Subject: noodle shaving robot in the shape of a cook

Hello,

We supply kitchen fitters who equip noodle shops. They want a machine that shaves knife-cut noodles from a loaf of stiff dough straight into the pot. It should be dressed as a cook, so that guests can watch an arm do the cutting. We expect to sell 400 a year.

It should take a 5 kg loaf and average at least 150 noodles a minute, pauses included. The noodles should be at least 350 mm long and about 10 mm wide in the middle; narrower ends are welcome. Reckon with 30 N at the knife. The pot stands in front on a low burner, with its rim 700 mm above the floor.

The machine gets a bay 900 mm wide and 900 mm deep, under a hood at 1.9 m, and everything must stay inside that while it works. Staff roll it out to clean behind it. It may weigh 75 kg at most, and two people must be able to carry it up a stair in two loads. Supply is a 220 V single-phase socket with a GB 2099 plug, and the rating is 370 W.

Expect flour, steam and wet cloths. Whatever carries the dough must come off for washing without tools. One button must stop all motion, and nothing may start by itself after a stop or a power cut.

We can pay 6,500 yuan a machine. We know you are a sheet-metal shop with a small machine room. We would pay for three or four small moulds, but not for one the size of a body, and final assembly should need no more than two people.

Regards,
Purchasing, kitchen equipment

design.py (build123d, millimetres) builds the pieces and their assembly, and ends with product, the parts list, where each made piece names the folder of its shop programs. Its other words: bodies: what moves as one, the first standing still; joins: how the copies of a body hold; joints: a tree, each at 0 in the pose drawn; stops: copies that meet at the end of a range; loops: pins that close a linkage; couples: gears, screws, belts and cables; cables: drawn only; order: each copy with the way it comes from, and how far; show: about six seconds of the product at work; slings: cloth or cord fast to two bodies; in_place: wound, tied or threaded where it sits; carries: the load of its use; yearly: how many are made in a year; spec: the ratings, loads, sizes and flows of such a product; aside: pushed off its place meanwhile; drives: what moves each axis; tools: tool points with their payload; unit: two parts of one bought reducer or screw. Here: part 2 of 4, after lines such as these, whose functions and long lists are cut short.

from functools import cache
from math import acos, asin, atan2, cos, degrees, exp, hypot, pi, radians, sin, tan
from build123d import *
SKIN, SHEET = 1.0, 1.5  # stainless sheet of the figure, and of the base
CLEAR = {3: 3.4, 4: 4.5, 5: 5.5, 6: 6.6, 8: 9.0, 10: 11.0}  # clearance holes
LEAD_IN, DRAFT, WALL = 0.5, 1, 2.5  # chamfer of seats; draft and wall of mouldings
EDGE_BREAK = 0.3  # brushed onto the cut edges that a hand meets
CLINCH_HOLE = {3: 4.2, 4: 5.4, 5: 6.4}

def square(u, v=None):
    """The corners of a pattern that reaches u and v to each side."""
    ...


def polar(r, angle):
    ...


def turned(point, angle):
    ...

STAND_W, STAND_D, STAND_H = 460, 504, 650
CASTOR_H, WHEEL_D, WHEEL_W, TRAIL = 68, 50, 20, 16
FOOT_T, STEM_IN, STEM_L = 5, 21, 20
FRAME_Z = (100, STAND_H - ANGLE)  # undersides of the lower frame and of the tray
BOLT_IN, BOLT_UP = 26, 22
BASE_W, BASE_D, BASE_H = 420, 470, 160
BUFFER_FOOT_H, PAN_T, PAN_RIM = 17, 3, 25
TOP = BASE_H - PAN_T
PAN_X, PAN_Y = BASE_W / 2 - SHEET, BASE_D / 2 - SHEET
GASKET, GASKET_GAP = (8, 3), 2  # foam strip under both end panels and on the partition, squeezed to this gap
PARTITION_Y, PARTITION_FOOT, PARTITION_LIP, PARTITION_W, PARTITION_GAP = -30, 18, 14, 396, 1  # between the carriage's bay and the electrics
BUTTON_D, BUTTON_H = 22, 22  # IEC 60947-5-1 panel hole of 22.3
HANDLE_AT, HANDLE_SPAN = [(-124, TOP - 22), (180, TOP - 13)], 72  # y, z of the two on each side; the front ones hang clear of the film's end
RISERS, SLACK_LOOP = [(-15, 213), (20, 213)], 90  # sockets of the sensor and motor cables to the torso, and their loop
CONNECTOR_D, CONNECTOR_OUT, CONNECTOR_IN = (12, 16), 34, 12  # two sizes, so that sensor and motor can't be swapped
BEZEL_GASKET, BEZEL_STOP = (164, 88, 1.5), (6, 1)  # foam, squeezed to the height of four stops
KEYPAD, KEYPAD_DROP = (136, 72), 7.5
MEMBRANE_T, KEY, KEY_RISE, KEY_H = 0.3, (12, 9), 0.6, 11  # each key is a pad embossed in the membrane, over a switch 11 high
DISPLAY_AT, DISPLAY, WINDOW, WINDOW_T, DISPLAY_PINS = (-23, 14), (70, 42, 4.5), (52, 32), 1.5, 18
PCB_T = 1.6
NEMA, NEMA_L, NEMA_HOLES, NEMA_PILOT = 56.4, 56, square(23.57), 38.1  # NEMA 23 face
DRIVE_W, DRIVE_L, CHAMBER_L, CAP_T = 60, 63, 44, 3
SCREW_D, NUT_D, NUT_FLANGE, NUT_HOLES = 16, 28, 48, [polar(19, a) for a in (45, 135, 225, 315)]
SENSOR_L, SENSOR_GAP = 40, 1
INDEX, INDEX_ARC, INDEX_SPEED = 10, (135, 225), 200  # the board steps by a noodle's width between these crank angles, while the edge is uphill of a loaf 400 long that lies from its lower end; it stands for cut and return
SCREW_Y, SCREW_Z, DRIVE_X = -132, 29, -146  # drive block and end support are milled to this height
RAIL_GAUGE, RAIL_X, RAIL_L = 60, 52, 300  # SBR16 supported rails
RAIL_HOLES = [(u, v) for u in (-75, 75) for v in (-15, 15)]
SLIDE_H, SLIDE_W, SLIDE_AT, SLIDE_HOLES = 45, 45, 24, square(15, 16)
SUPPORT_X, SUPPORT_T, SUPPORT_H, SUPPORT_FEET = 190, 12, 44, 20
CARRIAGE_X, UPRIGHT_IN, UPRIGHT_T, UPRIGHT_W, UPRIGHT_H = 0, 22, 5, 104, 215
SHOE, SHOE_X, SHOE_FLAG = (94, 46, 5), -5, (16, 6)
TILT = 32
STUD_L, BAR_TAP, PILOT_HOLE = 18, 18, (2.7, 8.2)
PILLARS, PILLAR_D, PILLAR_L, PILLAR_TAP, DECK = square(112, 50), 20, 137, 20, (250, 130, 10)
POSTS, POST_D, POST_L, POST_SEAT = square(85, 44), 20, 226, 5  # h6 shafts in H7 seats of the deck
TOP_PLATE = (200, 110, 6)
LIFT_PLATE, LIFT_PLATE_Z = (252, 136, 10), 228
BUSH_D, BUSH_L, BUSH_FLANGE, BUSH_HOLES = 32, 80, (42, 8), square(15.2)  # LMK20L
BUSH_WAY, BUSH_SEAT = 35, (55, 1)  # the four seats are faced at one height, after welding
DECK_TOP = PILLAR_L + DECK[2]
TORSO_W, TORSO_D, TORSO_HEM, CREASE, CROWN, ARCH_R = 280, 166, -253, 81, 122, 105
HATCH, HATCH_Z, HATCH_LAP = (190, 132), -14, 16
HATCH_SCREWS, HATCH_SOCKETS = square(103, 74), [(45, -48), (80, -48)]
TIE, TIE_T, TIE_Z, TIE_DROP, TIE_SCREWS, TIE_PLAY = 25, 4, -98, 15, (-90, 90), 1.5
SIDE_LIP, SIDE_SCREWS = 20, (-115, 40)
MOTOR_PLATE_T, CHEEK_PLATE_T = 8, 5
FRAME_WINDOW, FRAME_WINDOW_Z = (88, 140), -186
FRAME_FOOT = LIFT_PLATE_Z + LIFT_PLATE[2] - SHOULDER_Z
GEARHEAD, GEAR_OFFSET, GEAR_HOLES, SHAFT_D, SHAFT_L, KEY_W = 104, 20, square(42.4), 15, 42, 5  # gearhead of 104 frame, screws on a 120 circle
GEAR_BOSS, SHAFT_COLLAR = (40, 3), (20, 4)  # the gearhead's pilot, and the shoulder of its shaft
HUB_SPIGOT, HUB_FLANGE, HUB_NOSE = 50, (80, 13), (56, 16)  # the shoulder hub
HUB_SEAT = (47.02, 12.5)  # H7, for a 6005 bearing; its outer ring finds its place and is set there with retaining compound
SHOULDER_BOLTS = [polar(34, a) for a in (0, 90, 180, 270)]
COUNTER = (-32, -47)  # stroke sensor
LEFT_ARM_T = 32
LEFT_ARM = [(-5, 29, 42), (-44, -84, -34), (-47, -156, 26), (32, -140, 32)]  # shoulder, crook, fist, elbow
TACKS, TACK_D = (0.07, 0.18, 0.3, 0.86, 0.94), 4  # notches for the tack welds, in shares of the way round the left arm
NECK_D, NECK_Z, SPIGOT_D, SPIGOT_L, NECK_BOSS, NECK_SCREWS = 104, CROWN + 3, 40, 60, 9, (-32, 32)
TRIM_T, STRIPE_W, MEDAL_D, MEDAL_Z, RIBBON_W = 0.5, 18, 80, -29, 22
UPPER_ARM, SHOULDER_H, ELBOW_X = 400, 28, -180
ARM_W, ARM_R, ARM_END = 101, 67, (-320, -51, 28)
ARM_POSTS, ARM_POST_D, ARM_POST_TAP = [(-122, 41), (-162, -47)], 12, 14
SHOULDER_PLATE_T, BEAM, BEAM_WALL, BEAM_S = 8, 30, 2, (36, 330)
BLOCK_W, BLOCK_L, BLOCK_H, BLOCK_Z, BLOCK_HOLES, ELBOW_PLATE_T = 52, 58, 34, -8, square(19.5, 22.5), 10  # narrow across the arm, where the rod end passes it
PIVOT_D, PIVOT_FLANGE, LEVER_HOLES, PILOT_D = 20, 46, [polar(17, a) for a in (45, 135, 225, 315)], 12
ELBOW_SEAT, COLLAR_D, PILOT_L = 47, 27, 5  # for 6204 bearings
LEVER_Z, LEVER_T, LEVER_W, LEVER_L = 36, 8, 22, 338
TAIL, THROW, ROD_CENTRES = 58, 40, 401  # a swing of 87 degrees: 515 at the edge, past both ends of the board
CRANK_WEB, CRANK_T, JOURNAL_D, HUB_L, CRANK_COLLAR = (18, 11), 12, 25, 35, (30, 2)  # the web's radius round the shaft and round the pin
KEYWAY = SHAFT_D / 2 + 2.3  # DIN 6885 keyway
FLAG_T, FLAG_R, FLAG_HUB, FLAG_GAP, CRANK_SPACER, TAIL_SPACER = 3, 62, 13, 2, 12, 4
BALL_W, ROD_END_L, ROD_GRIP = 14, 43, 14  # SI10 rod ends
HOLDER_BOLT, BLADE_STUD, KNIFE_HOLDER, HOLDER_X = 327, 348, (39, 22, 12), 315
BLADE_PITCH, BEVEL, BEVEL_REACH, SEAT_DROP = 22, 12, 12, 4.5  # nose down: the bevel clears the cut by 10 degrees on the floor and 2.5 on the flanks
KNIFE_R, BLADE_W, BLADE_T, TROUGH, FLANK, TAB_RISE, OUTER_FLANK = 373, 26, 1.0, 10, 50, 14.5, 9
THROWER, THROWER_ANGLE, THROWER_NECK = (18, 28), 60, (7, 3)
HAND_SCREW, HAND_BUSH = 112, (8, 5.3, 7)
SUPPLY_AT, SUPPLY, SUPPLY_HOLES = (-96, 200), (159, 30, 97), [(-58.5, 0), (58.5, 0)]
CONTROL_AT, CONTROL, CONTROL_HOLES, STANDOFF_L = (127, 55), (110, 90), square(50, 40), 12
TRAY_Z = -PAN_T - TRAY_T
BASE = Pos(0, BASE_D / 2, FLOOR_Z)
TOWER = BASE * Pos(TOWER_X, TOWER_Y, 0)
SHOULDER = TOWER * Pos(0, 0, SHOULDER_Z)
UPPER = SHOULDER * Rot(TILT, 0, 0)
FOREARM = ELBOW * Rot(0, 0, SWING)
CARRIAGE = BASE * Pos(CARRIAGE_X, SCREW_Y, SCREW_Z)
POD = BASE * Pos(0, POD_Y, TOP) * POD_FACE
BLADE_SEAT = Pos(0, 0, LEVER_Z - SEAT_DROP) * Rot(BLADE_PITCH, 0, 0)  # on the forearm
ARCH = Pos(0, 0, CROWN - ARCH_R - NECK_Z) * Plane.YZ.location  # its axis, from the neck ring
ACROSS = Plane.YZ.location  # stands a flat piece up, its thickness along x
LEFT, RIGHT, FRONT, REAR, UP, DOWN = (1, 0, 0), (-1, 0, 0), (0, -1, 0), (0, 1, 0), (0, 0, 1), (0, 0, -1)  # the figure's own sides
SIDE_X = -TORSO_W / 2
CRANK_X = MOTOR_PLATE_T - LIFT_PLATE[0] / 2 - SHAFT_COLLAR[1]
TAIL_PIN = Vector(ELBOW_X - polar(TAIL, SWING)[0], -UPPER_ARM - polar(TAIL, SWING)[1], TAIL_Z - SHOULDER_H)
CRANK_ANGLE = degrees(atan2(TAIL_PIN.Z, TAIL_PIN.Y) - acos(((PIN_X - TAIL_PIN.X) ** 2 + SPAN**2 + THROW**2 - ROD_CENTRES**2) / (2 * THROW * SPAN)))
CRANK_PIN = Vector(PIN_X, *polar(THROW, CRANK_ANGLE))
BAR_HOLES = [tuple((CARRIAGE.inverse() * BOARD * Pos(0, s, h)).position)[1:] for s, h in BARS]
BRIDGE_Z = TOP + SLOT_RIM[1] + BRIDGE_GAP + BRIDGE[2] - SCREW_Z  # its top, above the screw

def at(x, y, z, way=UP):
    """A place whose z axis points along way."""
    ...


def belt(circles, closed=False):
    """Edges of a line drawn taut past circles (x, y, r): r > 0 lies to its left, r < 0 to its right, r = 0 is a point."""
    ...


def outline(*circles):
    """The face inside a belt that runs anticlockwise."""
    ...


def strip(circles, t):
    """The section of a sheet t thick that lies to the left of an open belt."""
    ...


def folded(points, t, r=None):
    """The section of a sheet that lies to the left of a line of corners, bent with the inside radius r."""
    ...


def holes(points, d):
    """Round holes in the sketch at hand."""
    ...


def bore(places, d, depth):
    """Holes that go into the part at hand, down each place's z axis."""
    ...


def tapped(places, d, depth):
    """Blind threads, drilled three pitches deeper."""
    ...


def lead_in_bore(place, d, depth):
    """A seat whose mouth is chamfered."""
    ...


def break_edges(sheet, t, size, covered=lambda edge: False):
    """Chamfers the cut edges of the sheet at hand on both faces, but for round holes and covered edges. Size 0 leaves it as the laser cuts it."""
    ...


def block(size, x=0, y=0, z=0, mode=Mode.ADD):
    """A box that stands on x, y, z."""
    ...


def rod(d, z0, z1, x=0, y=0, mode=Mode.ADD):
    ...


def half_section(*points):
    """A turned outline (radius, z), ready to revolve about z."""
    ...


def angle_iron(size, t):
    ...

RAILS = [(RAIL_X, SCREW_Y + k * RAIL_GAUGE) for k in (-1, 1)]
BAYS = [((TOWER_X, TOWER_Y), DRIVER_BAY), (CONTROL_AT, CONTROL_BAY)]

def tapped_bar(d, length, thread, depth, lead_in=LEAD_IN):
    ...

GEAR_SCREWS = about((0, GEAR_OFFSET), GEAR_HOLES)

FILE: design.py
def make_motor_plate():
    half, top = LIFT_PLATE[1] / 2, GEAR_OFFSET + GEARHEAD / 2 + 6
    with BuildPart() as plate:
        with BuildSketch():
            add(outline((-half, FRAME_FOOT), (half, FRAME_FOOT), (half - 20, top - 20, 20), (20 - half, top - 20, 20)))
            holes([(0, 0)], HUB_SPIGOT + 0.3)
            holes(SHOULDER_BOLTS, 6)
            holes(GEAR_SCREWS, CLEAR[8])
            holes([COUNTER], 12)
            with Locations((0, FRAME_WINDOW_Z)):
                RectangleRounded(*FRAME_WINDOW, 20, mode=Mode.SUBTRACT)
        extrude(amount=MOTOR_PLATE_T)
    return plate.part


def make_frame_cheek():
    half, top = LIFT_PLATE[1] / 2, TIE_Z + 8
    with BuildPart() as plate:
        with BuildSketch():
            add(outline((-half, FRAME_FOOT), (half, FRAME_FOOT), (half - 5, top - 5, 5), (5 - half, top - 5, 5)))
            with Locations((0, FRAME_WINDOW_Z)):
                RectangleRounded(*FRAME_WINDOW, 20, mode=Mode.SUBTRACT)
        extrude(amount=CHEEK_PLATE_T)
    return plate.part


TIE_X = (MOTOR_PLATE_T - LIFT_PLATE[0] / 2, LIFT_PLATE[0] / 2 - CHEEK_PLATE_T)
TIE_L, TIE_MID = TIE_X[1] - TIE_X[0], sum(TIE_X) / 2
TIE_HOLES = [at(x, 0, TIE_DROP, FRONT) for x in TIE_SCREWS]


def make_frame_tie():
    with BuildPart() as tie:
        extrude(Plane.YZ * angle_iron(TIE, TIE_T), TIE_L / 2, both=True)
        bore(TIE_HOLES, 4, TIE_T)
    return tie.part


HUB_Z = (LEAD_IN, MOTOR_PLATE_T, MOTOR_PLATE_T + HUB_FLANGE[1], MOTOR_PLATE_T + HUB_FLANGE[1] + HUB_NOSE[1])  # its steps, out from the gearhead's face


def make_shoulder_hub():
    """Centres gearhead and arm, and holds the crank's outboard bearing in line with the gearhead's pilot."""
    (z0, z1, z2, z3), c = HUB_Z, LEAD_IN
    spigot, flange, nose = HUB_SPIGOT / 2, HUB_FLANGE[0] / 2, HUB_NOSE[0] / 2
    with BuildPart() as hub:
        revolve(half_section((0, z0), (spigot - c, z0), (spigot, z0 + c), (spigot, z1), (flange, z1), (flange, z2), (nose, z2), (nose, z3 - c), (nose - c, z3), (0, z3)), Axis.Z)
        lead_in_bore(at(0, 0, z0, DOWN), GEAR_BOSS[0], z3)
        lead_in_bore(at(0, 0, z3), *HUB_SEAT)
        bore([at(u, v, z2) for u, v in SHOULDER_BOLTS], CLEAR[6], HUB_FLANGE[1])
    return hub.part


# ---------------------------------------------------------------- torso


def torso_line(grow=0):
    """Up the back, over the arch and down the chest."""
    half = TORSO_D / 2
    return [(half + grow, TORSO_HEM, 0), (half - 2 * SKIN, CREASE, 2 * SKIN + grow), (0, CROWN - ARCH_R, ARCH_R + grow),
            (2 * SKIN - half, CREASE, 2 * SKIN + grow), (-half - grow, TORSO_HEM, 0)]


BACK_SCREWS = [at(x, TORSO_D / 2, z, REAR) for x, z in [*[(TIE_MID + x, TIE_Z - TIE_DROP) for x in TIE_SCREWS], *[(SIDE_X + 12, z) for z in SIDE_SCREWS]]]
HATCH_HOLES = [at(x, TORSO_D / 2, HATCH_Z + z, REAR) for x, z in HATCH_SCREWS]


def make_torso_wrap(edge_break=EDGE_BREAK):
    with BuildPart() as wrap:
        extrude(Plane.YZ * strip(torso_line(), SKIN), TORSO_W / 2, both=True)
        with BuildSketch(Plane(at(0, TORSO_D / 2, HATCH_Z, REAR))):
            RectangleRounded(*HATCH, 10)
        extrude(amount=-SKIN, mode=Mode.SUBTRACT)
        bore(BACK_SCREWS, CLEAR[4], SKIN)
        bore(HATCH_HOLES, CLINCH_HOLE[4], SKIN)
        bore([at(x, 0, CROWN + 1) for x in NECK_SCREWS], CLEAR[5], 3)
        break_edges(wrap, SKIN, edge_break, covered=lambda edge: abs(edge.center().X) <= HATCH[0] / 2 + SKIN and edge.center().Z > TORSO_HEM + SKIN)  # the hatch covers its opening
    return wrap.part


def make_torso_left_side():
    with BuildPart() as side:
        extrude(outline(*torso_line(-SKIN)), SKIN)
    return side.part


def make_torso_right_side(edge_break=EDGE_BREAK):
    """Clamped between the shoulder hub and the arm; the wrap slides over its lips"""
    half, lip_top = TORSO_D / 2 - SKIN, CREASE - 10
    flat = half - 2 * SKIN
    with BuildPart() as side:
        with BuildSketch(Plane.YZ):
            add(outline(*torso_line(-SKIN - 0.3)))
            with Locations(*[(k * half, TORSO_HEM) for k in (-1, 1)]):
                Rectangle(2 * (half - flat), lip_top + 2 - TORSO_HEM, align=(Align.CENTER, Align.MIN), mode=Mode.SUBTRACT)
            holes([(0, 0)], HUB_NOSE[0] + 0.5)
            holes(SHOULDER_BOLTS, CLEAR[6])
            holes([COUNTER], 12)
        extrude(amount=SKIN)
        for k in (-1, 1):
            corners = [(SIDE_LIP, k * half), (0, k * half), (0, k * (flat - 2))][::k]
            extrude(Pos(0, 0, TORSO_HEM) * folded(corners, SKIN), lip_top - TORSO_HEM)
        bore([at(12, half, z, REAR) for z in SIDE_SCREWS], CLINCH_HOLE[4], SKIN)
        break_edges(side, SKIN, edge_break, covered=lambda edge: abs(edge.center().Z - lip_top) < 2 * SKIN)  # the wrap covers the lips' upper ends
    return side.part


def make_torso_hatch(edge_break=EDGE_BREAK):
    """Vents the knife motor and takes the sockets of its cable and the sensor's"""
    with BuildPart() as hatch:
        with BuildSketch():
            RectangleRounded(HATCH[0] + 2 * HATCH_LAP, HATCH[1] + 2 * HATCH_LAP, 6)
            holes(HATCH_SCREWS, CLEAR[4])
            for socket, d in zip(HATCH_SOCKETS, CONNECTOR_D):
                holes([socket], d + 0.2)
            with Locations((0, 20)), GridLocations(12, 0, 14, 1):
                SlotOverall(70, 4, rotation=90, mode=Mode.SUBTRACT)
        extrude(amount=SKIN)
        break_edges(hatch, SKIN, edge_break)
    return hatch.part


def make_left_arm_face(edge_break=EDGE_BREAK):
    with BuildPart() as face:
        extrude(outline(*LEFT_ARM), SKIN)
        break_edges(face, SKIN, edge_break)
    return face.part


def make_left_arm_rim():
    """One strip round the arm, with its seam at the back."""
    back = belt(LEFT_ARM, True)[-2]
    start, end = (back.position_at(back.length / 2 + k * 0.05, position_mode=PositionMode.LENGTH) for k in (1, -1))
    with BuildPart() as rim:
        extrude(strip([(start.X, start.Y, 0), *LEFT_ARM, (end.X, end.Y, 0)], SKIN), LEFT_ARM_T - SKIN)
        line = Wire(belt(LEFT_ARM, True))
        with Locations(*[Plane(line @ share, z_dir=(line % share).rotate(Axis.Z, 90)) for share in TACKS]):
            Cylinder(TACK_D / 2, 4 * SKIN, mode=Mode.SUBTRACT)
    return rim.part


def cone(d, z0, z1, x=0, mode=Mode.ADD):
    """A drafted round that is d across at z0 and narrows toward z1."""
    with Locations((x, 0, z0)):
        Cone(d / 2, d / 2 - (z1 - z0) * tan(radians(DRAFT)), z1 - z0, align=(Align.CENTER, Align.CENTER, Align.MIN), mode=mode)


def make_neck_ring():
    """A saddle on the arch, with the spigot that the head is pushed on."""
    with BuildPart() as ring:
        cone(NECK_D + 0.7, -20, 0)
        cone(SPIGOT_D, 0, SPIGOT_L)
        chamfer(ring.edges().group_by(Axis.Z)[-1], 2)
        cone(NECK_D + 0.7 - 2 * WALL, -20, -WALL, mode=Mode.SUBTRACT)
        cone(SPIGOT_D - 2 * WALL, -WALL, SPIGOT_L - WALL, mode=Mode.SUBTRACT)
        fillet(ring.edges().filter_by(GeomType.CIRCLE).filter_by_position(Axis.Z, -10, SPIGOT_L - WALL + 0.1).filter_by(lambda e: e.radius < NECK_D / 2 - 1), 1)
        for x in NECK_SCREWS:
            cone(9, 0, NECK_BOSS, x)
            rod(9, -5, 0, x)
        with Locations(ARCH):
            Cylinder(ARCH_R, 2 * NECK_D, mode=Mode.SUBTRACT)
        bore([at(x, 0, NECK_BOSS - 2) for x in NECK_SCREWS], 3.4, NECK_BOSS + 2)
    return ring.part


def make_trim_stripe():
    """Cut film, stuck along each edge of the chest and over the shoulder."""
    _, _, arch, crease, hem = torso_line(TRIM_T)
    back = belt(torso_line(TRIM_T))[2] @ 0.2
    with BuildPart() as stripe:
        extrude(Plane.YZ * strip([(back.X, back.Y, 0), arch, crease, hem], TRIM_T), STRIPE_W / 2, both=True)
    return stripe.part


def trim_ribbon(k):
    """Cut film from the medal to the shoulder on the side k."""
    edge = TORSO_W / 2 - STRIPE_W - 0.3
    corners = [(0.2, MEDAL_Z + 28), (RIBBON_W - 4, MEDAL_Z + 22), (88, CREASE - 2), (edge, CROWN - 6), (edge, CROWN - 3), (edge - 12, CROWN - 3), (88 - RIBBON_W, CREASE - 2)]
    chest = Shell.extrude(Plane.YZ.offset(-TORSO_W / 2) * Wire(belt(torso_line())), (TORSO_W, 0, 0))
    with BuildPart() as ribbon:
        with BuildSketch(Plane.XZ):
            Polygon(*[(k * x, z) for x, z in corners[::k]], align=None)
            holes([(0, MEDAL_Z)], MEDAL_D + 0.4)
        stencil = extrude(amount=TORSO_D, mode=Mode.PRIVATE)
        add(Solid.thicken(Shell((chest & stencil).faces()), -TRIM_T))
    return ribbon.part


def make_left_ribbon():
    return trim_ribbon(1)


def make_right_ribbon():
    return trim_ribbon(-1)


def make_trim_medal():
    with BuildPart() as medal:
        rod(MEDAL_D, 0, TRIM_T)
    return medal.part


# ---------------------------------------------------------------- right arm

ARM_LINE = [(ARM_END[0], ARM_END[1], 0), (0, 0, ARM_R), (ARM_END[0], ARM_END[2], 0)]
ARM_BOLTS = [turned(p, -TILT) for p in SHOULDER_BOLTS]
ARM_COUNTER = turned(COUNTER, -TILT)
ARM_POST_L = ARM_W - 2 * SKIN - SHOULDER_PLATE_T
BEAM_X = SIDE_X - SKIN - SHOULDER_PLATE_T - BEAM / 2 - ELBOW_X


def make_arm_inner_cover(edge_break=EDGE_BREAK):
    with BuildPart() as cover:
        with BuildSketch():
            add(outline(*ARM_LINE))
            holes([(0, 0)], HUB_NOSE[0] + 0.5)
            holes(ARM_BOLTS, CLEAR[6])
            holes([ARM_COUNTER], 12)
            holes(ARM_POSTS, CLEAR[6])
        extrude(amount=SKIN)
        break_edges(cover, SKIN, edge_break)
    return cover.part


def make_arm_outer_cover(edge_break=EDGE_BREAK):
    with BuildPart() as cover:
        with BuildSketch():
            add(outline(*ARM_LINE))
            holes(ARM_POSTS, CLEAR[6])
        extrude(amount=SKIN)
        break_edges(cover, SKIN, edge_break)
    return cover.part


def make_arm_rim():
    with BuildPart() as rim:
        extrude(strip(ARM_LINE, SKIN), ARM_W - 2 * SKIN)
    return rim.part


def make_arm_standoff():
    return tapped_bar(ARM_POST_D, ARM_POST_L, 6, ARM_POST_TAP)


def make_shoulder_plate():
    """Welded to the beam. The screws' play lets the swing be set parallel to the board"""
    with BuildPart() as plate:
        with BuildSketch():
            add(outline((-175, -45, 10), (0, 0, ARM_R - 3), (*ARM_POSTS[0], 9), (-175, -5, 10)))
            holes([(0, 0)], HUB_NOSE[0] + 0.3)
            holes(ARM_BOLTS, CLEAR[6])
            holes([ARM_COUNTER], 8)
            holes(ARM_POSTS, CLEAR[6])
        extrude(amount=SHOULDER_PLATE_T)
    return plate.part


def make_arm_beam():
    """Square tube from shoulder to elbow"""
    with BuildPart() as beam:
        with BuildSketch():
            RectangleRounded(BEAM, BEAM, 2 * BEAM_WALL)
            RectangleRounded(BEAM - 2 * BEAM_WALL, BEAM - 2 * BEAM_WALL, BEAM_WALL, mode=Mode.SUBTRACT)
        extrude(amount=BEAM_S[1] - BEAM_S[0])
    return beam.part


def make_elbow_plate():
    """Welded under the beam's end"""
    c = BLOCK_L / 2 - 6
    with BuildPart() as plate:
        with BuildSketch():
            add(outline((-c, -c, 7), (c, -c, 7), (BEAM_X + 11, 70, 6), (BEAM_X - 14, 70, 6), (-c, c, 7)))
            holes([(0, 0)], 42)
            holes(BLOCK_HOLES, 5)
        extrude(amount=ELBOW_PLATE_T)
    return plate.part


def make_elbow_block():
    """Seat of two 6204 bearings"""
    with BuildPart() as housing:
        block((BLOCK_W, BLOCK_L, BLOCK_H))
        lead_in_bore(at(0, 0, BLOCK_H), ELBOW_SEAT, BLOCK_H)
        bore([at(u, v, BLOCK_H) for u, v in BLOCK_HOLES], CLEAR[5], BLOCK_H)
    return housing.part


def make_elbow_cap():
    with BuildPart() as cap:
        with BuildSketch():
            RectangleRounded(BLOCK_W, BLOCK_L, 5)
            holes([(0, 0)], 42)
            holes(BLOCK_HOLES, CLEAR[5])
        extrude(amount=CAP_T)
    return cap.part


def ring(outer, inner, length):
    with BuildPart() as spacer:
        rod(outer, 0, length)
        bore([at(0, 0, length)], inner, length)
    return spacer.part


def make_inner_spacer():
    return ring(COLLAR_D, PIVOT_D + 0.2, BLOCK_H - 28)


def make_outer_spacer():
    return ring(ELBOW_SEAT - 0.3, 42, BLOCK_H - 28.3)


def make_pivot_washer():
    return ring(COLLAR_D, CLEAR[8], 4)


def make_crank_spacer():
    return ring(14, 10.2, CRANK_SPACER)


def make_tail_spacer():
    return ring(14, 10.2, TAIL_SPACER)


PIVOT_END, PIVOT_SEAT, PIVOT_TOP = BLOCK_Z + 0.5, BLOCK_Z + BLOCK_H, LEVER_Z - 6


def make_pivot_shaft():
    """Turns in the elbow's bearings; the lever is screwed to its flange"""
    r, collar, flange, pilot, end, top = PIVOT_D / 2, COLLAR_D / 2, PIVOT_FLANGE / 2, PILOT_D / 2, PIVOT_END, LEVER_Z + PILOT_L
    with BuildPart() as shaft:
        revolve(half_section((0, end), (r - 1, end), (r, end + 1), (r, PIVOT_SEAT), (collar, PIVOT_SEAT), (collar, PIVOT_TOP), (flange, PIVOT_TOP), (flange, LEVER_Z),
                             (pilot, LEVER_Z), (pilot, top - 0.5), (pilot - 0.5, top), (0, top)), Axis.Z)
        tapped([at(0, 0, end, DOWN)], 8, BAR_TAP)
        bore([at(u, v, LEVER_Z) for u, v in LEVER_HOLES], 6, LEVER_Z - PIVOT_TOP)
    return shaft.part


def make_knife_lever(edge_break=EDGE_BREAK):
    half = LEVER_W / 2
    with BuildPart() as lever:
        with BuildSketch():
            add(outline((-TAIL, 0, 14), (0, 0, 26), (95, -half - 40, -40), (LEVER_L - 1, 1 - half, 1), (LEVER_L - 1, half - 1, 1), (95, half + 40, -40), (0, 0, 26)))
            holes([(0, 0)], PILOT_D + 0.3)
            holes(LEVER_HOLES, CLEAR[6])
            holes([(-TAIL, 0)], 10.2)
            holes([(HAND_SCREW, 0)], 5)
            holes([(HOLDER_BOLT, 0)], 8.4)
        extrude(amount=LEVER_T)
        break_edges(lever, LEVER_T, edge_break)
    return lever.part


JOURNAL_Z = (HUB_L - CRANK_COLLAR[1] - 12, HUB_L - CRANK_COLLAR[1])  # where the 6005 sits; before it the hub is relieved


CRANK_LINE = [(0, 0, CRANK_WEB[0]), (THROW, 0, CRANK_WEB[1])]


def make_crank():
    """Keyed to the gearmotor's shaft, and drawn against its shoulder by the end screw. Its narrow web comes near the stroke sensor only behind the flag"""
    length, r, journal, collar, (z0, z1) = HUB_L + CRANK_T, SHAFT_D / 2, JOURNAL_D / 2, CRANK_COLLAR[0] / 2, JOURNAL_Z
    with BuildPart() as crank:
        extrude(Pos(0, 0, HUB_L) * outline(*CRANK_LINE), CRANK_T)
        revolve(half_section((0, 0), (journal - 0.7, 0), (journal - 0.2, 0.5), (journal - 0.2, z0 - 1), (journal, z0), (journal, z1), (collar, z1), (collar, HUB_L), (0, HUB_L)), Axis.Z)
        lead_in_bore(at(0, 0, 0, DOWN), 2 * r, length)
        block((KEYWAY, KEY_W, length), KEYWAY / 2, mode=Mode.SUBTRACT)
        bore([at(THROW, 0, length)], 10, CRANK_T)
    return crank.part


def make_crank_flag():
    """The end screw's washer. Its sector covers the stroke sensor while the edge is above the loaf, and so starts the board's step"""
    first, last = (angle - degrees(atan2(*ARM_COUNTER[::-1])) % 360 for angle in INDEX_ARC)
    with BuildPart() as flag:
        with BuildSketch():
            with BuildLine():
                CenterArc((0, 0), FLAG_R, first, last - first)
                Polyline(polar(FLAG_R, last), (0, 0), polar(FLAG_R, first))
            make_face()
            Circle(FLAG_HUB)
            holes([(0, 0)], CLEAR[5])
            holes([(THROW, 0)], 10.5)
        extrude(amount=FLAG_T)
    return flag.part


ROD_L, ROD_THREAD = ROD_CENTRES - 2 * (ROD_END_L - ROD_GRIP), 30


def make_link_rod():
    """M10 at both ends"""
    with BuildPart() as link:
        rod(10, 0, ROD_L)
    return link.part


HOLDER_Z = LEVER_Z - KNIFE_HOLDER[2]
HOLDER_SEAT = Pos(BLADE_STUD - HOLDER_BOLT, 0, -HOLDER_Z) * BLADE_SEAT


def make_knife_holder():
    """The sloping seat pitches the blade; its shoulder keeps the blade from turning."""
    with BuildPart() as holder:
        block(KNIFE_HOLDER, HOLDER_X + KNIFE_HOLDER[0] / 2 - HOLDER_BOLT)
        with Locations(HOLDER_SEAT):
            Box(2 * (BLADE_STUD - LEVER_L), 2 * KNIFE_HOLDER[1], KNIFE_HOLDER[2], align=(Align.CENTER, Align.CENTER, Align.MIN), mode=Mode.SUBTRACT)
        bore([at(0, 0, KNIFE_HOLDER[2])], 8, KNIFE_HOLDER[2])
        bore([HOLDER_SEAT], 6, KNIFE_HOLDER[2])
    return holder.part


EDGES = [(-TROUGH / 2, FLANK), (0, 0), (TROUGH / 2, -FLANK)]  # where each cutting edge starts, and its slope


def make_blade():
    """A gouge that scoops the noodle, bevelled on floor and flanks. The noodle runs up the floor to the plate at its heel, which throws it toward the pot;
    it comes back through its own groove, heel raised, before the board steps on. Origin under the trough."""
    half, lean, edge = TROUGH / 2, 1 / tan(radians(FLANK)), -BLADE_W / 2
    corners = [(LEVER_L + 0.2 - KNIFE_R, TAB_RISE), (-half - TAB_RISE * lean, TAB_RISE), (-half, 0), (half, 0), (half + OUTER_FLANK * lean, OUTER_FLANK)]
    bevel = Plane.YZ * outline((edge, 0), (edge + BLADE_T / tan(radians(BEVEL)), 0), (edge, BLADE_T))
    heel, (u, v) = THROWER_NECK[1] - edge, polar(4, THROWER_ANGLE)
    neck, wide = THROWER_NECK[0] / 2, THROWER[0] / 2 - 1
    plate = outline((-neck, 4), (neck, 4), (wide, 12, 1), (wide, THROWER[1] - 1, 1), (-wide, THROWER[1] - 1, 1), (-wide, 12, 1))
    with BuildPart() as blade:
        extrude(Plane.XZ * folded(corners, BLADE_T, 1.5), BLADE_W / 2, both=True)
        extrude(Plane.YZ * folded([(0, 0), (heel, 0), (heel + u, v)], BLADE_T, 1.5), neck, both=True)
        extrude(Pos(0, heel, 0) * Rot(THROWER_ANGLE, 0, 0) * plate, BLADE_T)
        for x, slope in EDGES:
            extrude(Pos(x, 0, 0) * Rot(0, slope, 0) * bevel, BEVEL_REACH, both=True, mode=Mode.SUBTRACT)
        bore([at(BLADE_STUD - KNIFE_R, 0, TAB_RISE + BLADE_T)], CLEAR[6], BLADE_T)
    return blade.part


def oval(x, y, z, half_y, half_z, n=2.4):
    """A section across x."""
    power = lambda v: abs(v) ** (2 / n) * (1 if v > 0 else -1)
    points = [Vector(x, y + half_y * power(cos(k * pi / 8)), z + half_z * power(sin(k * pi / 8))) for k in range(16)]
    return Wire([Edge.make_spline(points, periodic=True, parameters=list(range(17)))])


PALM = [(100, 0, 42, 26, 19), (116, 0, 42, 26, 19), (132, 0, 43, 28, 19), (150, 0, 45, 33, 19), (168, 0, 47, 36, 19), (186, 0, 50, 36, 17), (200, 0, 54, 34, 13), (208, 0, 56, 29, 7)]
FINGERS = [  # knuckle, middle joint and tip (x, y, z), radius
    ((190, 24, 56), (228, 21, 60), (257, 9, 54), 8.6), ((192, 7, 58), (232, 3, 61), (264, -8, 54), 8.8), ((190, -10, 57), (228, -15, 58), (255, -25, 50), 8.4),
    ((184, -25, 53), (212, -31, 51), (234, -38, 43), 7.4), ((140, 17, 40), (172, 38, 38), (204, 41, 36), 9.5)]


def finger(root, joint, tip, r):
    path = Edge.make_spline([Vector(p) for p in (root, joint, tip)])
    rings = [(0, 1), (0.2, 1.03), (0.4, 0.97), (0.6, 0.96), (0.78, 0.88), (0.9, 0.8), (0.96, 0.6), (1, 0.2)]
    return Solid.make_loft([Wire.make_circle(r * f, Plane(path @ u, x_dir=Vector(DOWN).cross(path % u), z_dir=path % u)) for u, f in rings])


def hand_slot():
    """The lever's way through the hand; it widens toward the wrist, for the mould's core."""
    with BuildPart() as slot:
        with BuildSketch(Plane.YZ.offset(60)), Locations((0, LEVER_Z + LEVER_T / 2)):
            Rectangle(LEVER_W + 2.6, LEVER_T + 2.6)
        extrude(amount=180, taper=0.5)
    return slot.part


def hand_well():
    """A tight seat for the bush, and room for the screw and its washer."""
    top, r, seat = LEVER_Z + LEVER_T, HAND_BUSH[0] / 2, LEVER_Z + LEVER_T + HAND_BUSH[2]
    with BuildPart() as well:
        revolve(half_section((0, top), (r - 0.3, top), (r - 0.2, seat), (5.5, seat), (6.2, top + 30), (0, top + 30)), Axis.Z)
    return Pos(HAND_SCREW, 0, 0) * well.part


def make_hand():
    """Slides over the lever and is screwed to it under the cuff."""
    with BuildPart() as hand:
        add(Solid.make_loft([oval(*row) for row in PALM]))
        for row in FINGERS:
            add(finger(*row))
        add(hand_slot(), mode=Mode.SUBTRACT)
        extrude(Plane.XY.offset(10) * outline((170, -13), (240, -13), (240, 13), (170, 13)), LEVER_Z - 8, taper=3, mode=Mode.SUBTRACT)
        add(hand_well(), mode=Mode.SUBTRACT)
    return hand.part


# ---------------------------------------------------------------- head, cap and sleeve, bought

SKULL = [  # z above the neck's foot: front, back, half width, where it is widest
    (20, 72, 50, 32, -14), (34, 82, 52, 42, -18), (48, 85, 54, 52, -18), (62, 85, 56, 59, -16), (76, 86, 60, 64, -14), (95, 85, 68, 69, -12), (115, 84, 78, 72, -9),
    (138, 83, 86, 74, -6), (158, 86, 89, 75, -4), (180, 85, 85, 73, -2), (200, 76, 76, 65, -2), (216, 60, 58, 52, -2), (228, 36, 34, 30, -2), (233, 12, 10, 9, -2)]
FEATURES = [  # x to each side, z, width, height, rise
    (0, 101, 9, 8, 15), (0, 113, 7.5, 12, 11), (0, 131, 7, 14, 4), (13, 97, 6, 5, 7),  # nose
    (0, 78, 19, 4.2, 3.5), (0, 67.5, 15, 4.6, 4), (0, 72.8, 24, 2.4, -2), (24, 73, 4, 4, -2), (0, 58, 16, 4, -2), (0, 44, 17, 9, 3),  # lips and chin
    (29, 139, 19, 11, -7), (31, 138, 12, 4.5, 4.5), (31, 144, 14, 1.8, 2), (31, 132.5, 13, 1.8, 1.2), (31, 157, 21, 4, 2.5), (43, 108, 17, 15, 3)]  # eyes, brows, cheeks
CAP_AT, CAP_TILT = (0, 0, 146), 25
CAP_ROWS = [  # height, share of the hat line, more than that, depth of the pleats
    (0, 1, 0, 0), (15, 1, 1, 0), (30, 1, 1.5, 0), (45, 1, 2, 0), (58, 1, 10, 4), (71, 1, 18, 7), (85, 1, 25, 9), (99, 1, 28, 9), (108, 0.95, 22, 7), (112, 0.82, 17, 4), (114, 0.66, 13, 2), (115, 0.5, 10, 0)]
CLOTH, PLEATS, PIPING = 1.5, 11, (36, 44)  # the pleats are even
SLEEVE_ROWS = [  # inner edge (x, s), outer edge (x, s), lowest and highest h, fullness, depth of the folds
    (43.5, 176, -64.5, 176, -32.5, 72.5, 12.5, 0), (48, 160, -69, 160, -35, 75, 6.5, 2), (53, 142, -72, 141, -37, 76, 4.6, 3.5), (56, 122, -73, 118, -37, 75, 4.4, 4),
    (55, 102, -72, 94, -36, 70, 4.8, 3.5), (52, 84, -70, 68, -33, 64, 5.5, 2.5), (49, 72, -73, 36, -29, 64, 5.6, 2.5), (48, 62, -81, 0, -26, 66, 6, 2.5),
    (50, 55, -71, -39, -26, 66, 5.6, 2.5), (55, 50, -40, -55, -27, 64, 5, 2.5), (62, 46, 3, -54, -27, 66, 4.4, 4), (71, 42, 40, -50, -23, 70, 3.6, 4),
    (83, 37, 68, -46, 4, 72, 2.3, 4), (96, 30, 90, -41, 16, 69, 2.3, 3), (114, 20, 110, -35.5, 21.3, 62.7, 2.4, 0), (126, 19.8, 122, -37.1, 21.7, 63, 2.4, 0)]


def blend(rows, z):
    """The row at z, on a smooth curve through the rows."""
    z = min(max(z, rows[0][0]), rows[-1][0])
    k = min(sum(row[0] <= z for row in rows), len(rows) - 1) - 1
    a, b, c, d = (rows[min(max(i, 0), len(rows) - 1)] for i in range(k - 1, k + 3))
    h = c[0] - b[0]
    t = (z - b[0]) / h
    return [(1 + 2 * t) * (1 - t) ** 2 * b[i] + t * t * (3 - 2 * t) * c[i] + h * t * (1 - t) * ((1 - t) * (c[i] - a[i]) / (c[0] - a[0]) - t * (d[i] - b[i]) / (d[0] - b[0])) for i in range(1, len(b))]


def head_point(angle, z):
    """The skin at height z; the angle runs from the nose round to the back."""
    front, back, half, widest = blend(SKULL, z)
    c, s = cos(angle), sin(angle)
    x, y = half * s * (1 + 0.1 * c * c), widest - c * (front + widest if c > 0 else back - widest)
    neck = NECK_D / 2 - 3 + 3 * exp(-z / 8)
    jaw = min(max((z - 24 - 42 * (1 - c)) / (14 + 14 * (1 - c)), 0), 1) if c > 0 else min(max((z - 66 + 20 * -c) / (28 + 30 * -c), 0), 1)
    jaw = jaw * jaw * (3 - 2 * jaw)
    x, y = neck * s + (x - neck * s) * jaw, -neck * c + (y + neck * c) * jaw
    if c > 0:
        y -= jaw * sum(rise * exp(-((x - k * u) / w) ** 2 - ((z - v) / h) ** 2) for u, v, w, h, rise in FEATURES for k in ((-1, 1) if u else (1,)))
    ear = 7 * exp(-(((y - 4) / 12) ** 2 + ((z - 112) / 17) ** 2) ** 2)
    return Vector(x + ear * s, y, z)

def loop(points):
    return Wire([Edge.make_spline(points, periodic=True, parameters=list(range(len(points) + 1)))])


def evenly(rows, count):
    """So many rows at even steps through the given ones."""
    numbered = [(k, *row) for k, row in enumerate(rows)]
    return [blend(numbered, k * (len(rows) - 1) / (count - 1)) for k in range(count)]


def cloth(outer, inner, crown=False, seams=()):
    """A thin wall between two lofts, hemmed at both ends, or shut at the last one."""
    hems = [Face(outer[0], [inner[0]]), *([Face(outer[-1]), Face(inner[-1])] if crown else [Face(outer[-1], [inner[-1]])])]
    lengths = [rings[a:b + 1] for rings in (outer, inner) for a, b in zip((0, *seams), (*seams, len(rings)))]
    sides = [face for rings in lengths for face in Solid.make_loft(rings).faces() if face.geom_type != GeomType.PLANE]
    return Solid(Shell(sides + hems)).fix()


def make_head():
    """A mannequin's head: PVC skin on a foam core, with a socket in its neck."""
    angles = [(u := k * pi / 36 - pi) - 0.55 * sin(u) for k in range(72)]
    heights = [*range(0, 228, 3), 228, 231, 233]
    with BuildPart() as head:
        add(Solid.make_loft([loop([head_point(a, z) for a in angles]) for z in heights]))
        cone(0.97 * SPIGOT_D, 0, SPIGOT_L + 2, mode=Mode.SUBTRACT)
        for x in NECK_SCREWS:
            rod(12, 0, NECK_BOSS + 1, x, mode=Mode.SUBTRACT)
    return head.part


@cache
def hat_line(count=66):
    """Where the cap's hem meets the head, in the cap's own plane."""
    seat, line = Pos(*CAP_AT) * Rot(-CAP_TILT, 0, 0), []
    for k in range(count):
        angle, z = 2 * pi * k / count, CAP_AT[2]
        for _ in range(30):
            point = head_point(angle, z)
            z += 0.6 * (CAP_AT[2] - (point.Y - CAP_AT[1]) * tan(radians(CAP_TILT)) - z)
        line.append((seat.inverse() * Pos(point)).position)
    return line


def cap_ring(z, share, more, pleat):
    line = hat_line()
    folds = [sin(f := 2 * pi * PLEATS * k / len(line)) + 0.35 * sin(2 * f) for k in range(len(line))]
    return loop([Vector(p.X, p.Y, 0) * (share + (more + 0.6 * pleat * fold) / hypot(p.X, p.Y)) + Vector(0, 0, z) for p, fold in zip(line, folds)])


def make_cap():
    """A cook's cap: a band and a pleated crown."""
    with BuildPart() as cap:
        rows = evenly(CAP_ROWS, 23)
        add(cloth([cap_ring(z, share, more + CLOTH, pleat) for z, share, more, pleat in rows],
                  [cap_ring(z - CLOTH * min(max((z - 95) / 15, 0), 1), share, more, pleat) for z, share, more, pleat in rows], crown=True))
    return cap.part


def make_cap_piping():
    """The tape that is sewn over the seam of band and crown."""
    with BuildPart() as piping:
        add(cloth(*[[cap_ring(z, 1, CLOTH + more, 0) for z in PIPING] for more in (3.6, 1.9)]))
    return piping.part


def sleeve_ring(row, number, less):
    x0, s0, x1, s1, low, high, n, fold = row
    middle, across, points = Vector(x0 + x1, s0 + s1, low + high) / 2, Vector(x0 - x1, s0 - s1) / 2, []
    for k in range(56):
        a = 2 * pi * (k / 56 - 0.25)
        reach = (abs(cos(a) / (across.length - less)) ** n + abs(sin(a) / ((high - low) / 2 - less)) ** n) ** (-1 / n)
        reach += fold * (0.6 * sin(7 * a + 0.35 * number) + 0.4 * sin(11 * a - 0.45 * number)) * min(1, 1.15 - cos(a) ** 3)
        points.append(middle + across.normalized() * reach * cos(a) + Vector(0, 0, reach * sin(a)))
    return loop(points)


def make_sleeve():
    """A cloth oversleeve, gathered by elastic on the upper arm and at the wrist."""
    rows = list(enumerate(evenly(SLEEVE_ROWS, 31)))
    outer, inner = ([sleeve_ring(row, k, less) for k, row in rows] for less in (0, 2))
    with BuildPart() as sleeve:
        add(cloth(outer, inner, seams=(12, 20)))
    return sleeve.part


# ---------------------------------------------------------------- standard parts

HEX = {3: 5.5, 4: 7, 5: 8, 6: 10, 8: 13, 10: 16, 12: 17, 16: 22, 22: 27}  # across flats
STUD_FLANGE = 0.8  # ISO 13918 PT


def hexagon(flats, z0, z1, mode=Mode.ADD):
    corners = [polar(flats / 2 / cos(pi / 6), a) for a in range(0, 360, 60)]
    extrude(Pos(0, 0, z0) * outline(*corners), z1 - z0, mode=mode)


def shank(d, length):
    tip = min(0.12 * d, 0.6)
    return [(d / 2, 0), (d / 2, tip - length), (d / 2 - tip, -length), (0, -length)]


@cache
def screw(standard, d, length):
    """The origin is the middle of the face that bears on the work."""
    with BuildPart() as part:
        if standard == "ISO4762":
            r = {4: 7, 5: 8.5, 6: 10, 8: 13, 10: 16}[d] / 2
            revolve(half_section((0, d), (0.9 * r, d), (r, 0.9 * d), (r, 0), *shank(d, length)), Axis.Z)
            hexagon(0.8 * d, 0.45 * d, d, Mode.SUBTRACT)
        elif standard == "ISO7380":
            r, k = (0.95 if d < 6 else 0.875) * d, 0.55 * d
            revolve(half_section((0, k), (0.42 * r, k), (0.72 * r, 0.72 * k), (0.9 * r, 0.4 * k), (r, 0.15 * k), (r, 0), *shank(d, length)), Axis.Z)
            hexagon(0.6 * d, 0.3 * k, k, Mode.SUBTRACT)
        elif standard in ("ISO7045", "TAPPING"):
            r, k = {2.9: (2.75, 2.4), 3: (2.8, 2.4), 3.5: (3.3, 2.9), 4: (4, 3.1), 4.2: (4, 3.4), 5: (4.75, 3.7)}[d]
            body = shank(d, length) if standard == "ISO7045" else [(d / 2, 0), (d / 2, 0.8 * d - length), (0.1 * d, -length), (0, -length)]
            revolve(half_section((0, k), (0.6 * r, k), (r, 0.45 * k), (r, 0), *body), Axis.Z)
            for size in ((r, 0.2 * d, k), (0.2 * d, r, k)):
                block(size, z=0.45 * k, mode=Mode.SUBTRACT)
        elif standard == "ISO10642":
            revolve(half_section((0, 0), (1.12 * d, 0), (d / 2, -0.62 * d), *shank(d, length)[1:]), Axis.Z)
            hexagon(0.66 * d, -0.4 * d, 0, Mode.SUBTRACT)
        elif standard == "ROD":
            rod(d, -length, 0)
        else:
            revolve(half_section((0, 0), *shank(d, length)), Axis.Z)
            hexagon(HEX[d], 0, {6: 4, 8: 5.3}[d])
    return part.part


@cache
def nut(d, height, insert=0):
    with BuildPart() as part:
        hexagon(HEX[d], 0, height)
        if insert:
            rod(0.9 * HEX[d], height, height + insert)
        rod(d, 0, height + insert, mode=Mode.SUBTRACT)
    return part.part


@cache
def clinch_nut(d):
    with BuildPart() as part:
        rod(CLINCH_HOLE[d], -0.9, 0)
        rod({3: 6.3, 4: 7.9, 5: 8.7}[d], 0, min(d / 2, 2))
        rod(d, -1, 2, mode=Mode.SUBTRACT)
    return part.part


def bearing_rings(inside, outside, width):
    """The inner ring, and the outer ring with its balls and shields."""
    split, rim = inside + 0.32 * (outside - inside), outside - 0.28 * (outside - inside)
    with BuildPart() as outer:
        add(ring(outside, split + 0.1, width))
        for z in (0, width - 0.3):
            rod(rim, z, z + 0.3, mode=Mode.SUBTRACT)
    return ring(split, inside, width), outer.part


def make_mains_gland():
    flats, height = 19, 25
    with BuildPart() as gland:
        hexagon(flats, 0, 3.5)
        r = 0.555 * flats
        revolve(half_section((0, -8), (8, -8), (8, 5.5), (r, 5.5), (r, height - 6), (0.4 * flats, height), (0, height)), Axis.Z)
        rod(7.2, -8, height, mode=Mode.SUBTRACT)
    return gland.part


def panel_connector(d, ring_z):
    """A keyed panel connector with the lead's end screwed on; the panel's face is z = 0."""
    r = d / 2
    with BuildPart() as connector:
        revolve(half_section((0, -CONNECTOR_IN), (r - 2, -CONNECTOR_IN), (r - 2, -8), (r, -8), (r, 0), (r + 2, 0), (r + 2, 2), (r, 2), (r, ring_z), (r + 1.5, ring_z), (r + 1.5, ring_z + 9),
                             (r - 0.5, ring_z + 9), (r - 0.5, 26), (r - 2.5, CONNECTOR_OUT), (0, CONNECTOR_OUT)), Axis.Z)
    return connector.part


def make_bumper():
    with BuildPart() as bumper:
        rod(10, -3, 0)
    return bumper.part


def grommet(hole, way, lip):
    r = hole / 2
    with BuildPart() as part:
        revolve(half_section((way / 2, lip), (r + 2.5, lip), (r + 2.5, 0), (r + 0.2, 0), (r + 0.2, -6.5), (r - 1, -8), (way / 2, -8)), Axis.Z)
    return part.part


def make_mains_switch():
    with BuildPart() as switch:
        block((19, 12.7, 11), z=-11)
        block((21, 15, 2))
        extrude(Plane.XZ * outline((-8.3, 2), (8.3, 2), (8.3, 5), (0, 3.1), (-8.3, 3.1)), 5, both=True)
        for x in (-3.5, 3.5):
            block((0.8, 4.8, 6.1), x, z=-17.1)
    return switch.part


# ---------------------------------------------------------------- bought units


def make_castor_stem():
    with BuildPart() as stem:
        rod(10, -12, STEM_L)
        revolve(half_section((0, 0), (15, 0), (20, -4), (0, -4)), Axis.Z)
    return stem.part


def castor_fork(pedal):
    axle = WHEEL_D / 2 - CASTOR_H
    with BuildPart() as fork:
        rod(40, -13, -4.02)
        rod(10.05, -12.05, -4, mode=Mode.SUBTRACT)
        for k in (-1, 1):
            cheek = outline((-15, -12), (TRAIL, axle, 8), (TRAIL + 2, -12))
            extrude(Plane.XZ.offset(k * (WHEEL_W / 2 + 1.5) - 1) * cheek, 2, dir=FRONT)
        with Locations(at(TRAIL, 0, axle, REAR)):
            Cylinder(3, WHEEL_W + 10)
        if pedal:  # on the front pair
            extrude(Plane.XZ * folded([(15, -13), (34, -13), (44, -23), (62, -23)], 2), WHEEL_W / 2, both=True)
    return fork.part


def make_castor_wheel():
    r, w = WHEEL_D / 2, WHEEL_W / 2
    side = [(3.1, w), (7, w), (8, w - 3), (r - 8, w - 3), (r - 7, w), (r - 3, w), (r, w - 4)]
    with BuildPart() as wheel:
        revolve(half_section(*side, *[(a, -z) for a, z in side[::-1]]), Axis.Z)
    return wheel.part


def make_rubber_foot():
    with BuildPart() as foot:
        rod(20, -BUFFER_FOOT_H, 0)
        rod(6, 0, 12)
    return foot.part


def make_button():
    with BuildPart() as button:
        revolve(half_section((0, -36), (9, -36), (9, -16), (11, -16), (11, 0), (14, 0), (14, 9), (14.5, 9),
                             (14.5, BUTTON_H - 2), (13.5, BUTTON_H), (11.5, BUTTON_H), (11.5, BUTTON_H - 7), (0, BUTTON_H - 7)), Axis.Z)
    return button.part


def make_button_cap():
    with BuildPart() as cap:
        revolve(half_section((0, BUTTON_H - 7), (11.3, BUTTON_H - 7), (11.3, BUTTON_H), (9, BUTTON_H + 1), (0, BUTTON_H + 1.5)), Axis.Z)
    return cap.part


def make_handle():
    """A drop handle that hangs from two eyes."""
    x = HANDLE_SPAN / 2
    with BuildPart() as handle:
        bail = Wire(belt([(-x, -9, 0), (12 - x, -22, 12), (x - 12, -22, 12), (x, -9, 0)]))
        sweep(Plane((-x, -9, 7), z_dir=FRONT) * Face(Wire.make_circle(3)), Pos(0, 0, 7) * bail)
        for k in (-1, 1):
            rod(13, 0, 2, k * x)
            block((9, 8, 11), k * x, -9.5)
            block((9, 8, 2), k * x, -5)
            rod(CLEAR[5], 0, 2, k * x, mode=Mode.SUBTRACT)
    return handle.part


def make_fuse_holder():
    with BuildPart() as holder:
        revolve(half_section((0, -34), (2, -34), (2, -28), (5, -28), (5, -10), (6, -10), (6, 0), (8, 0), (8, 3), (6, 3), (6, 10), (0, 10)), Axis.Z)
    return holder.part


def make_mains_plug():
    with BuildPart() as plug:
        extrude(Plane.XZ * outline((-14, 4, 4), (14, 4, 4), (0, 24, 8)), 10, both=True)
        for x, z in ((-8, 8), (8, 8), (0, 20)):
            block((1.5, 18, 6.3), x, 19, z - 3)
    return plug.part


def make_key():
    """A tactile switch."""
    with BuildPart() as key:
        block((6, 6, 3.5))
        rod(3.5, 3.5, KEY_H)
    return key.part


def make_display():
    with BuildPart() as display:
        block((20.3, 2.5, 2.5), y=DISPLAY_PINS)
        block(DISPLAY, z=2.5)
    return display.part


@cache
def board_plug(ways):
    """A JST XH header with its plug in it."""
    with BuildPart() as plug:
        block((2.5 * ways + 2.4, 5.8, 7))
        block((2.5 * ways + 0.7, 4.1, 10))
    return plug.part


def make_ribbon_plug():
    """A boxed 2 x 7 header with its plug in it."""
    with BuildPart() as plug:
        block((25.4, 9, 9))
        block((22.4, 6, 15))
    return plug.part


def eared_unit(size, reach, fins=0, tip=5):
    """A case on a foot with two ears; a terminal strip runs along its top."""
    w, d, h = size
    with BuildPart() as unit:
        block((2 * (reach + tip), min(d, 24), 3))
        block((w, d, h - 8))
        block((w - 8, min(d, 30) - 8, h))
        for k in range(fins):
            block((3, 6, h - 18), (k - (fins - 1) / 2) * 8, d / 2 - 3, 5, mode=Mode.SUBTRACT)
        bore([at(k * reach, 0, 3) for k in (-1, 1)], CLEAR[4], 3)
        for x in range(-int(w / 2) + 8, int(w / 2) - 7, 7):
            rod(4, h - 3, h, x, -5, mode=Mode.SUBTRACT)
    return unit.part


def make_supply():
    w, d, h = SUPPLY
    with BuildPart() as supply:
        block(SUPPLY)
        block((16, 14, h - 20), w / 2 - 8, 8 - d / 2 - 1, 10, mode=Mode.SUBTRACT)
        for k in range(12):
            block((4, 1.5, h - 30), 10 * k - 65, 0.75 - d / 2, 15, mode=Mode.SUBTRACT)
        bore([at(x, y, 0, DOWN) for x, y in SUPPLY_HOLES], 3, 5)
    return supply.part


def make_earth_stud():
    with BuildPart() as stud:
        rod(6.5, 0, STUD_FLANGE)
        rod(5, 0, 10)
    return stud.part


def make_earth_lug():
    with BuildPart() as lug:
        rod(10, 0, 1)
        block((12, 5, 1), -6)
        block((8, 5, 5), -12)
        rod(5.3, 0, 1, mode=Mode.SUBTRACT)
    return lug.part


def make_stepper():
    with BuildPart() as motor:
        block((NEMA, NEMA, NEMA_L), z=-NEMA_L)
        for u, v in square(NEMA / 2):
            block((19.4, 19.4, NEMA_L - 5), u, v, -NEMA_L, mode=Mode.SUBTRACT)
        rod(NEMA_PILOT, 0, 1.6)
        block((16, 6, 10), y=NEMA / 2 + 3, z=3 - NEMA_L)
        bore([at(u, v, 0) for u, v in NEMA_HOLES], 5.2, 5)
        rod(8.1, -40, 2, mode=Mode.SUBTRACT)
    return motor.part


def make_stepper_shaft():
    with BuildPart() as shaft:
        rod(8, -39.8, 21)
    return shaft.part


def make_coupling():
    with BuildPart() as coupling:
        add(ring(25, 8, 30))
        for z in (9, 20):
            block((30, 30, 1), 0, 6 - 12 * (z > 10) + (15 if z < 10 else -15), z, mode=Mode.SUBTRACT)
    return coupling.part


def screw_spindle(*far_end):
    """Fixed end as BK10: 8 for the coupling, M10 x 1, journal 10."""
    with BuildPart() as spindle:
        revolve(half_section((0, 23), (3.5, 23), (4, 23.5), (4, 39), (5, 39), (5, DRIVE_L), (7, DRIVE_L), (7, DRIVE_L + 4), (SCREW_D / 2, DRIVE_L + 5), *far_end), Axis.Z)
    return spindle.part


FREE_END = SUPPORT_X + 1 - DRIVE_X


def make_ball_screw():
    return screw_spindle((SCREW_D / 2, FREE_END - 3), (6, FREE_END - 2), (6, FREE_END), (4, FREE_END), (4, FREE_END + 8), (3.5, FREE_END + 8.5), (0, FREE_END + 8.5))


def make_lead_screw():
    top = DECK[2] + DRIVE_L + POST_L + 4
    return screw_spindle((SCREW_D / 2, top - 2), (6, top), (0, top))


def flanged_nut(flange, length, hole):
    with BuildPart() as body:
        rod(NUT_FLANGE, -flange, 0)
        block((NUT_FLANGE, 40, flange), z=-flange, mode=Mode.INTERSECT)
        rod(NUT_D, 0, length)
        rod(SCREW_D + 0.1, -flange, length, mode=Mode.SUBTRACT)
        bore([at(u, v, 0) for u, v in NUT_HOLES], hole, flange)
    return body.part


def rail_section(play):
    with BuildSketch(Plane.YZ) as section:
        Polygon((-20, 0), (20, 0), (20, 5), (9, 5), (3.5 + play, 18), (-3.5 - play, 18), (-9, 5), (-20, 5), align=None)
        with Locations((0, 25)):
            Circle(8 + play)
    return section.sketch


def make_rail():
    with BuildPart() as rail:
        extrude(rail_section(0), RAIL_L / 2, both=True)
        bore([at(u, v, 0, DOWN) for u, v in RAIL_HOLES], CLEAR[5], 5)
    return rail.part


def make_rail_block():
    with BuildPart() as slide:
        block((SLIDE_W, SLIDE_W, 33), z=SLIDE_H - 33)
        extrude(rail_section(0.04), SLIDE_W, both=True, mode=Mode.SUBTRACT)
        extrude(Plane.YZ * outline((-10, 11), (10, 11), (5, 19), (-5, 19)), SLIDE_W, both=True, mode=Mode.SUBTRACT)
        bore([at(u, v, SLIDE_H) for u, v in SLIDE_HOLES], 5, 12.5)
    return slide.part


def make_lift_bushing():
    side, flange = BUSH_FLANGE
    with BuildPart() as bush:
        rod(54, 0, flange)
        block((side, side, flange), mode=Mode.INTERSECT)
        rod(BUSH_D, flange - BUSH_L, 0)
        rod(POST_D + 0.05, -BUSH_L, flange, mode=Mode.SUBTRACT)
        bore([at(u, v, flange) for u, v in BUSH_HOLES], CLEAR[5], flange)
    return bush.part


def make_sensor():
    with BuildPart() as sensor:
        rod(8, -SENSOR_L, 0)
    return sensor.part


def make_star_knob():
    with BuildPart() as knob:
        rod(18, 0, 20)
        with BuildSketch(Plane.XY.offset(20)) as star:
            Circle(19)
            holes([polar(23, a) for a in range(0, 360, 60)], 15)
            fillet(star.vertices(), 2)
        extrude(amount=14)
        rod(8, 0, 18, mode=Mode.SUBTRACT)
    return knob.part


def make_knife_motor():
    """Gearhead, finned motor, fan cowl, tachogenerator and terminal box; the shaft comes out at the origin."""
    with BuildPart() as motor:
        with BuildSketch():
            with Locations((0, GEAR_OFFSET)):
                RectangleRounded(GEARHEAD, GEARHEAD, 6)
        extrude(amount=-76)
        rod(GEAR_BOSS[0], 0, GEAR_BOSS[1])
        with BuildSketch(Plane.XY.offset(-76)):
            with Locations((0, GEAR_OFFSET)):
                Circle(46)
                with PolarLocations(46, 20):
                    Rectangle(11, 3)
        extrude(amount=-114)
        rod(GEARHEAD, -230, -190, 0, GEAR_OFFSET)
        rod(50, -242, -230, 0, GEAR_OFFSET)
        block((56, 40, 60), 0, GEAR_OFFSET - 60, -165)
        bore([at(u, v, 0) for u, v in GEAR_SCREWS], 8, 16)
        rod(SHAFT_COLLAR[0] + 0.1, -40, GEAR_BOSS[1], mode=Mode.SUBTRACT)
    return motor.part


KEY_Z, KEY_L, SHAFT_TAP = SHAFT_L - 28, 25, 12


def make_knife_motor_shaft():
    with BuildPart() as shaft:
        revolve(half_section((0, 0), (SHAFT_D / 2, 0), (SHAFT_D / 2, SHAFT_L - 0.5), (SHAFT_D / 2 - 0.5, SHAFT_L), (0, SHAFT_L)), Axis.Z)
        rod(SHAFT_COLLAR[0], -39.8, SHAFT_COLLAR[1])
        bore([at(0, 0, SHAFT_L)], 5, SHAFT_TAP)
        block((KEY_W, KEY_W, KEY_L), SHAFT_D / 2 - 0.5, 0, KEY_Z, mode=Mode.SUBTRACT)
    return shaft.part


def make_shaft_key():
    with BuildPart() as key:
        block((KEY_W, KEY_W, KEY_L))
    return key.part


def make_rod_end():
    """SI10: the eye's axis is z, the shank runs along x."""
    with BuildPart() as end:
        with Locations(at(27, 0, 0, LEFT)):
            Cylinder(7.5, 32)
        with BuildSketch(Plane.YZ.offset(ROD_END_L - 6.5)):
            RegularPolygon(8.5, 6, major_radius=False)
        extrude(amount=6.5)
        rod(28, -5.25, 5.25)
        Sphere(9.55, mode=Mode.SUBTRACT)
        bore([at(ROD_END_L, 0, 0, LEFT)], 10, 20)
    return end.part


def make_rod_ball():
    with BuildPart() as ball:
        Sphere(9.5)
        block((20, 20, BALL_W), z=-BALL_W / 2, mode=Mode.INTERSECT)
        rod(10.02, -BALL_W, BALL_W, mode=Mode.SUBTRACT)
    return ball.part


# ---------------------------------------------------------------- places

STAND = Pos(0, BASE_D / 2, 0)
CORNERS = [STAND * Pos(x, y, 0) * Rot(0, 0, a) for (x, y), a in zip(square(STAND_W / 2, STAND_D / 2), (180, 270, 0, 90))]
STAND_BOLTS = [c * at(*xy, z + BOLT_UP, way) for z in FRAME_Z for c in CORNERS for xy, way in (((BOLT_IN, 0), FRONT), ((0, BOLT_IN), RIGHT))]
STEMS = [Pos((c * Pos(STEM_IN, STEM_IN, CASTOR_H)).position) for c in CORNERS]
WHEELS = [stem * at(0, TRAIL, WHEEL_D / 2 - CASTOR_H, LEFT) for stem in STEMS]
DRIVES = [BASE * Pos(DRIVE_X, SCREW_Y, SCREW_Z) * ACROSS, TOWER * Pos(0, 0, PILLAR_L - DRIVE_L)]
SUPPORT = BASE * Pos(SUPPORT_X, SCREW_Y, SCREW_Z) * ACROSS
BALL_NUT = CARRIAGE * Pos(-UPRIGHT_IN - UPRIGHT_T, 0, 0) * ACROSS
SHOES = [BASE * Pos(CARRIAGE_X + SHOE_X, y, SLIDE_H) for _, y in RAILS]
FILM = CARRIAGE * Pos(0, 0, BRIDGE_Z)
PARTITION = BASE * Pos(0, PARTITION_Y, 0)
BAR_PLACES = [CARRIAGE * at(-UPRIGHT_IN, y, z, LEFT) for y, z in BAR_HOLES]
LIFT_TOP = TOWER * Pos(0, 0, LIFT_PLATE_Z + LIFT_PLATE[2])
BUSH_SEATS = LIFT_TOP * Pos(0, 0, -BUSH_SEAT[1])
TOWER_TOP = TOWER * Pos(0, 0, DECK_TOP + POST_L + TOP_PLATE[2])
MOTOR_FACE = SHOULDER * Pos(TIE_X[0], 0, 0) * ACROSS
HUB = SHOULDER * at(TIE_X[0], 0, 0, RIGHT)
ARM_FACE = UPPER * Pos(SIDE_X - SKIN - SHOULDER_PLATE_T, 0, 0) * ACROSS
CRANK = UPPER * Pos(CRANK_X, 0, 0) * Rot(CRANK_ANGLE, 0, 0) * at(0, 0, 0, RIGHT)
SHAFT = CRANK * Pos(0, 0, CRANK_X - TIE_X[0])
CRANK_FACE = CRANK * Pos(0, 0, HUB_L + CRANK_T)
PIN = CRANK_FACE * Pos(THROW, 0, 0)
ROD_WAY = (TAIL_PIN - CRANK_PIN).normalized()
ROD_ENDS = [UPPER * Plane(p, x_dir=ROD_WAY * k, z_dir=Vector(n) - ROD_WAY * ROD_WAY.dot(Vector(n))).location for p, k, n in ((CRANK_PIN, 1, RIGHT), (TAIL_PIN, -1, UP))]
WRIST = FOREARM * Pos(HAND_SCREW, 0, LEVER_Z + LEVER_T)
STUD = FOREARM * Pos(BLADE_STUD, 0, 0) * BLADE_SEAT
BLADE = STUD * Pos(KNIFE_R - BLADE_STUD, 0, -TAB_RISE)
HEAD = SHOULDER * Pos(0, 0, NECK_Z)
CAP = HEAD * Pos(*CAP_AT) * Rot(-CAP_TILT, 0, 0)
BEZEL_SEAT = POD * Pos(0, 0, BEZEL_STOP[1])
KEYPAD_TOP = BEZEL_SEAT * Pos(0, 0, -KEYPAD_DROP)
TRAYS = [BASE * Pos(*middle, TRAY_Z) for middle, _ in BAYS]
CONTROL_Z = TRAY_Z + STANDOFF_L + PCB_T
CONTROL_TOP = BASE * Pos(*CONTROL_AT, CONTROL_Z)
HATCH_FACE = SHOULDER * at(0, TORSO_D / 2 + SKIN, HATCH_Z, FRONT)
REAR_FACE = BASE * at(0, BASE_D / 2, 0, FRONT)
FRONT_END, REAR_END = (BASE * at(0, y, 0, FRONT) for y in (GASKET_GAP + SHEET - PAN_Y, PAN_Y - GASKET_GAP))
SOCKETS = [[BASE * Pos(*riser, TOP), HATCH_FACE * at(*socket, 0, DOWN)] for riser, socket in zip(RISERS, HATCH_SOCKETS)]  # sensor, motor
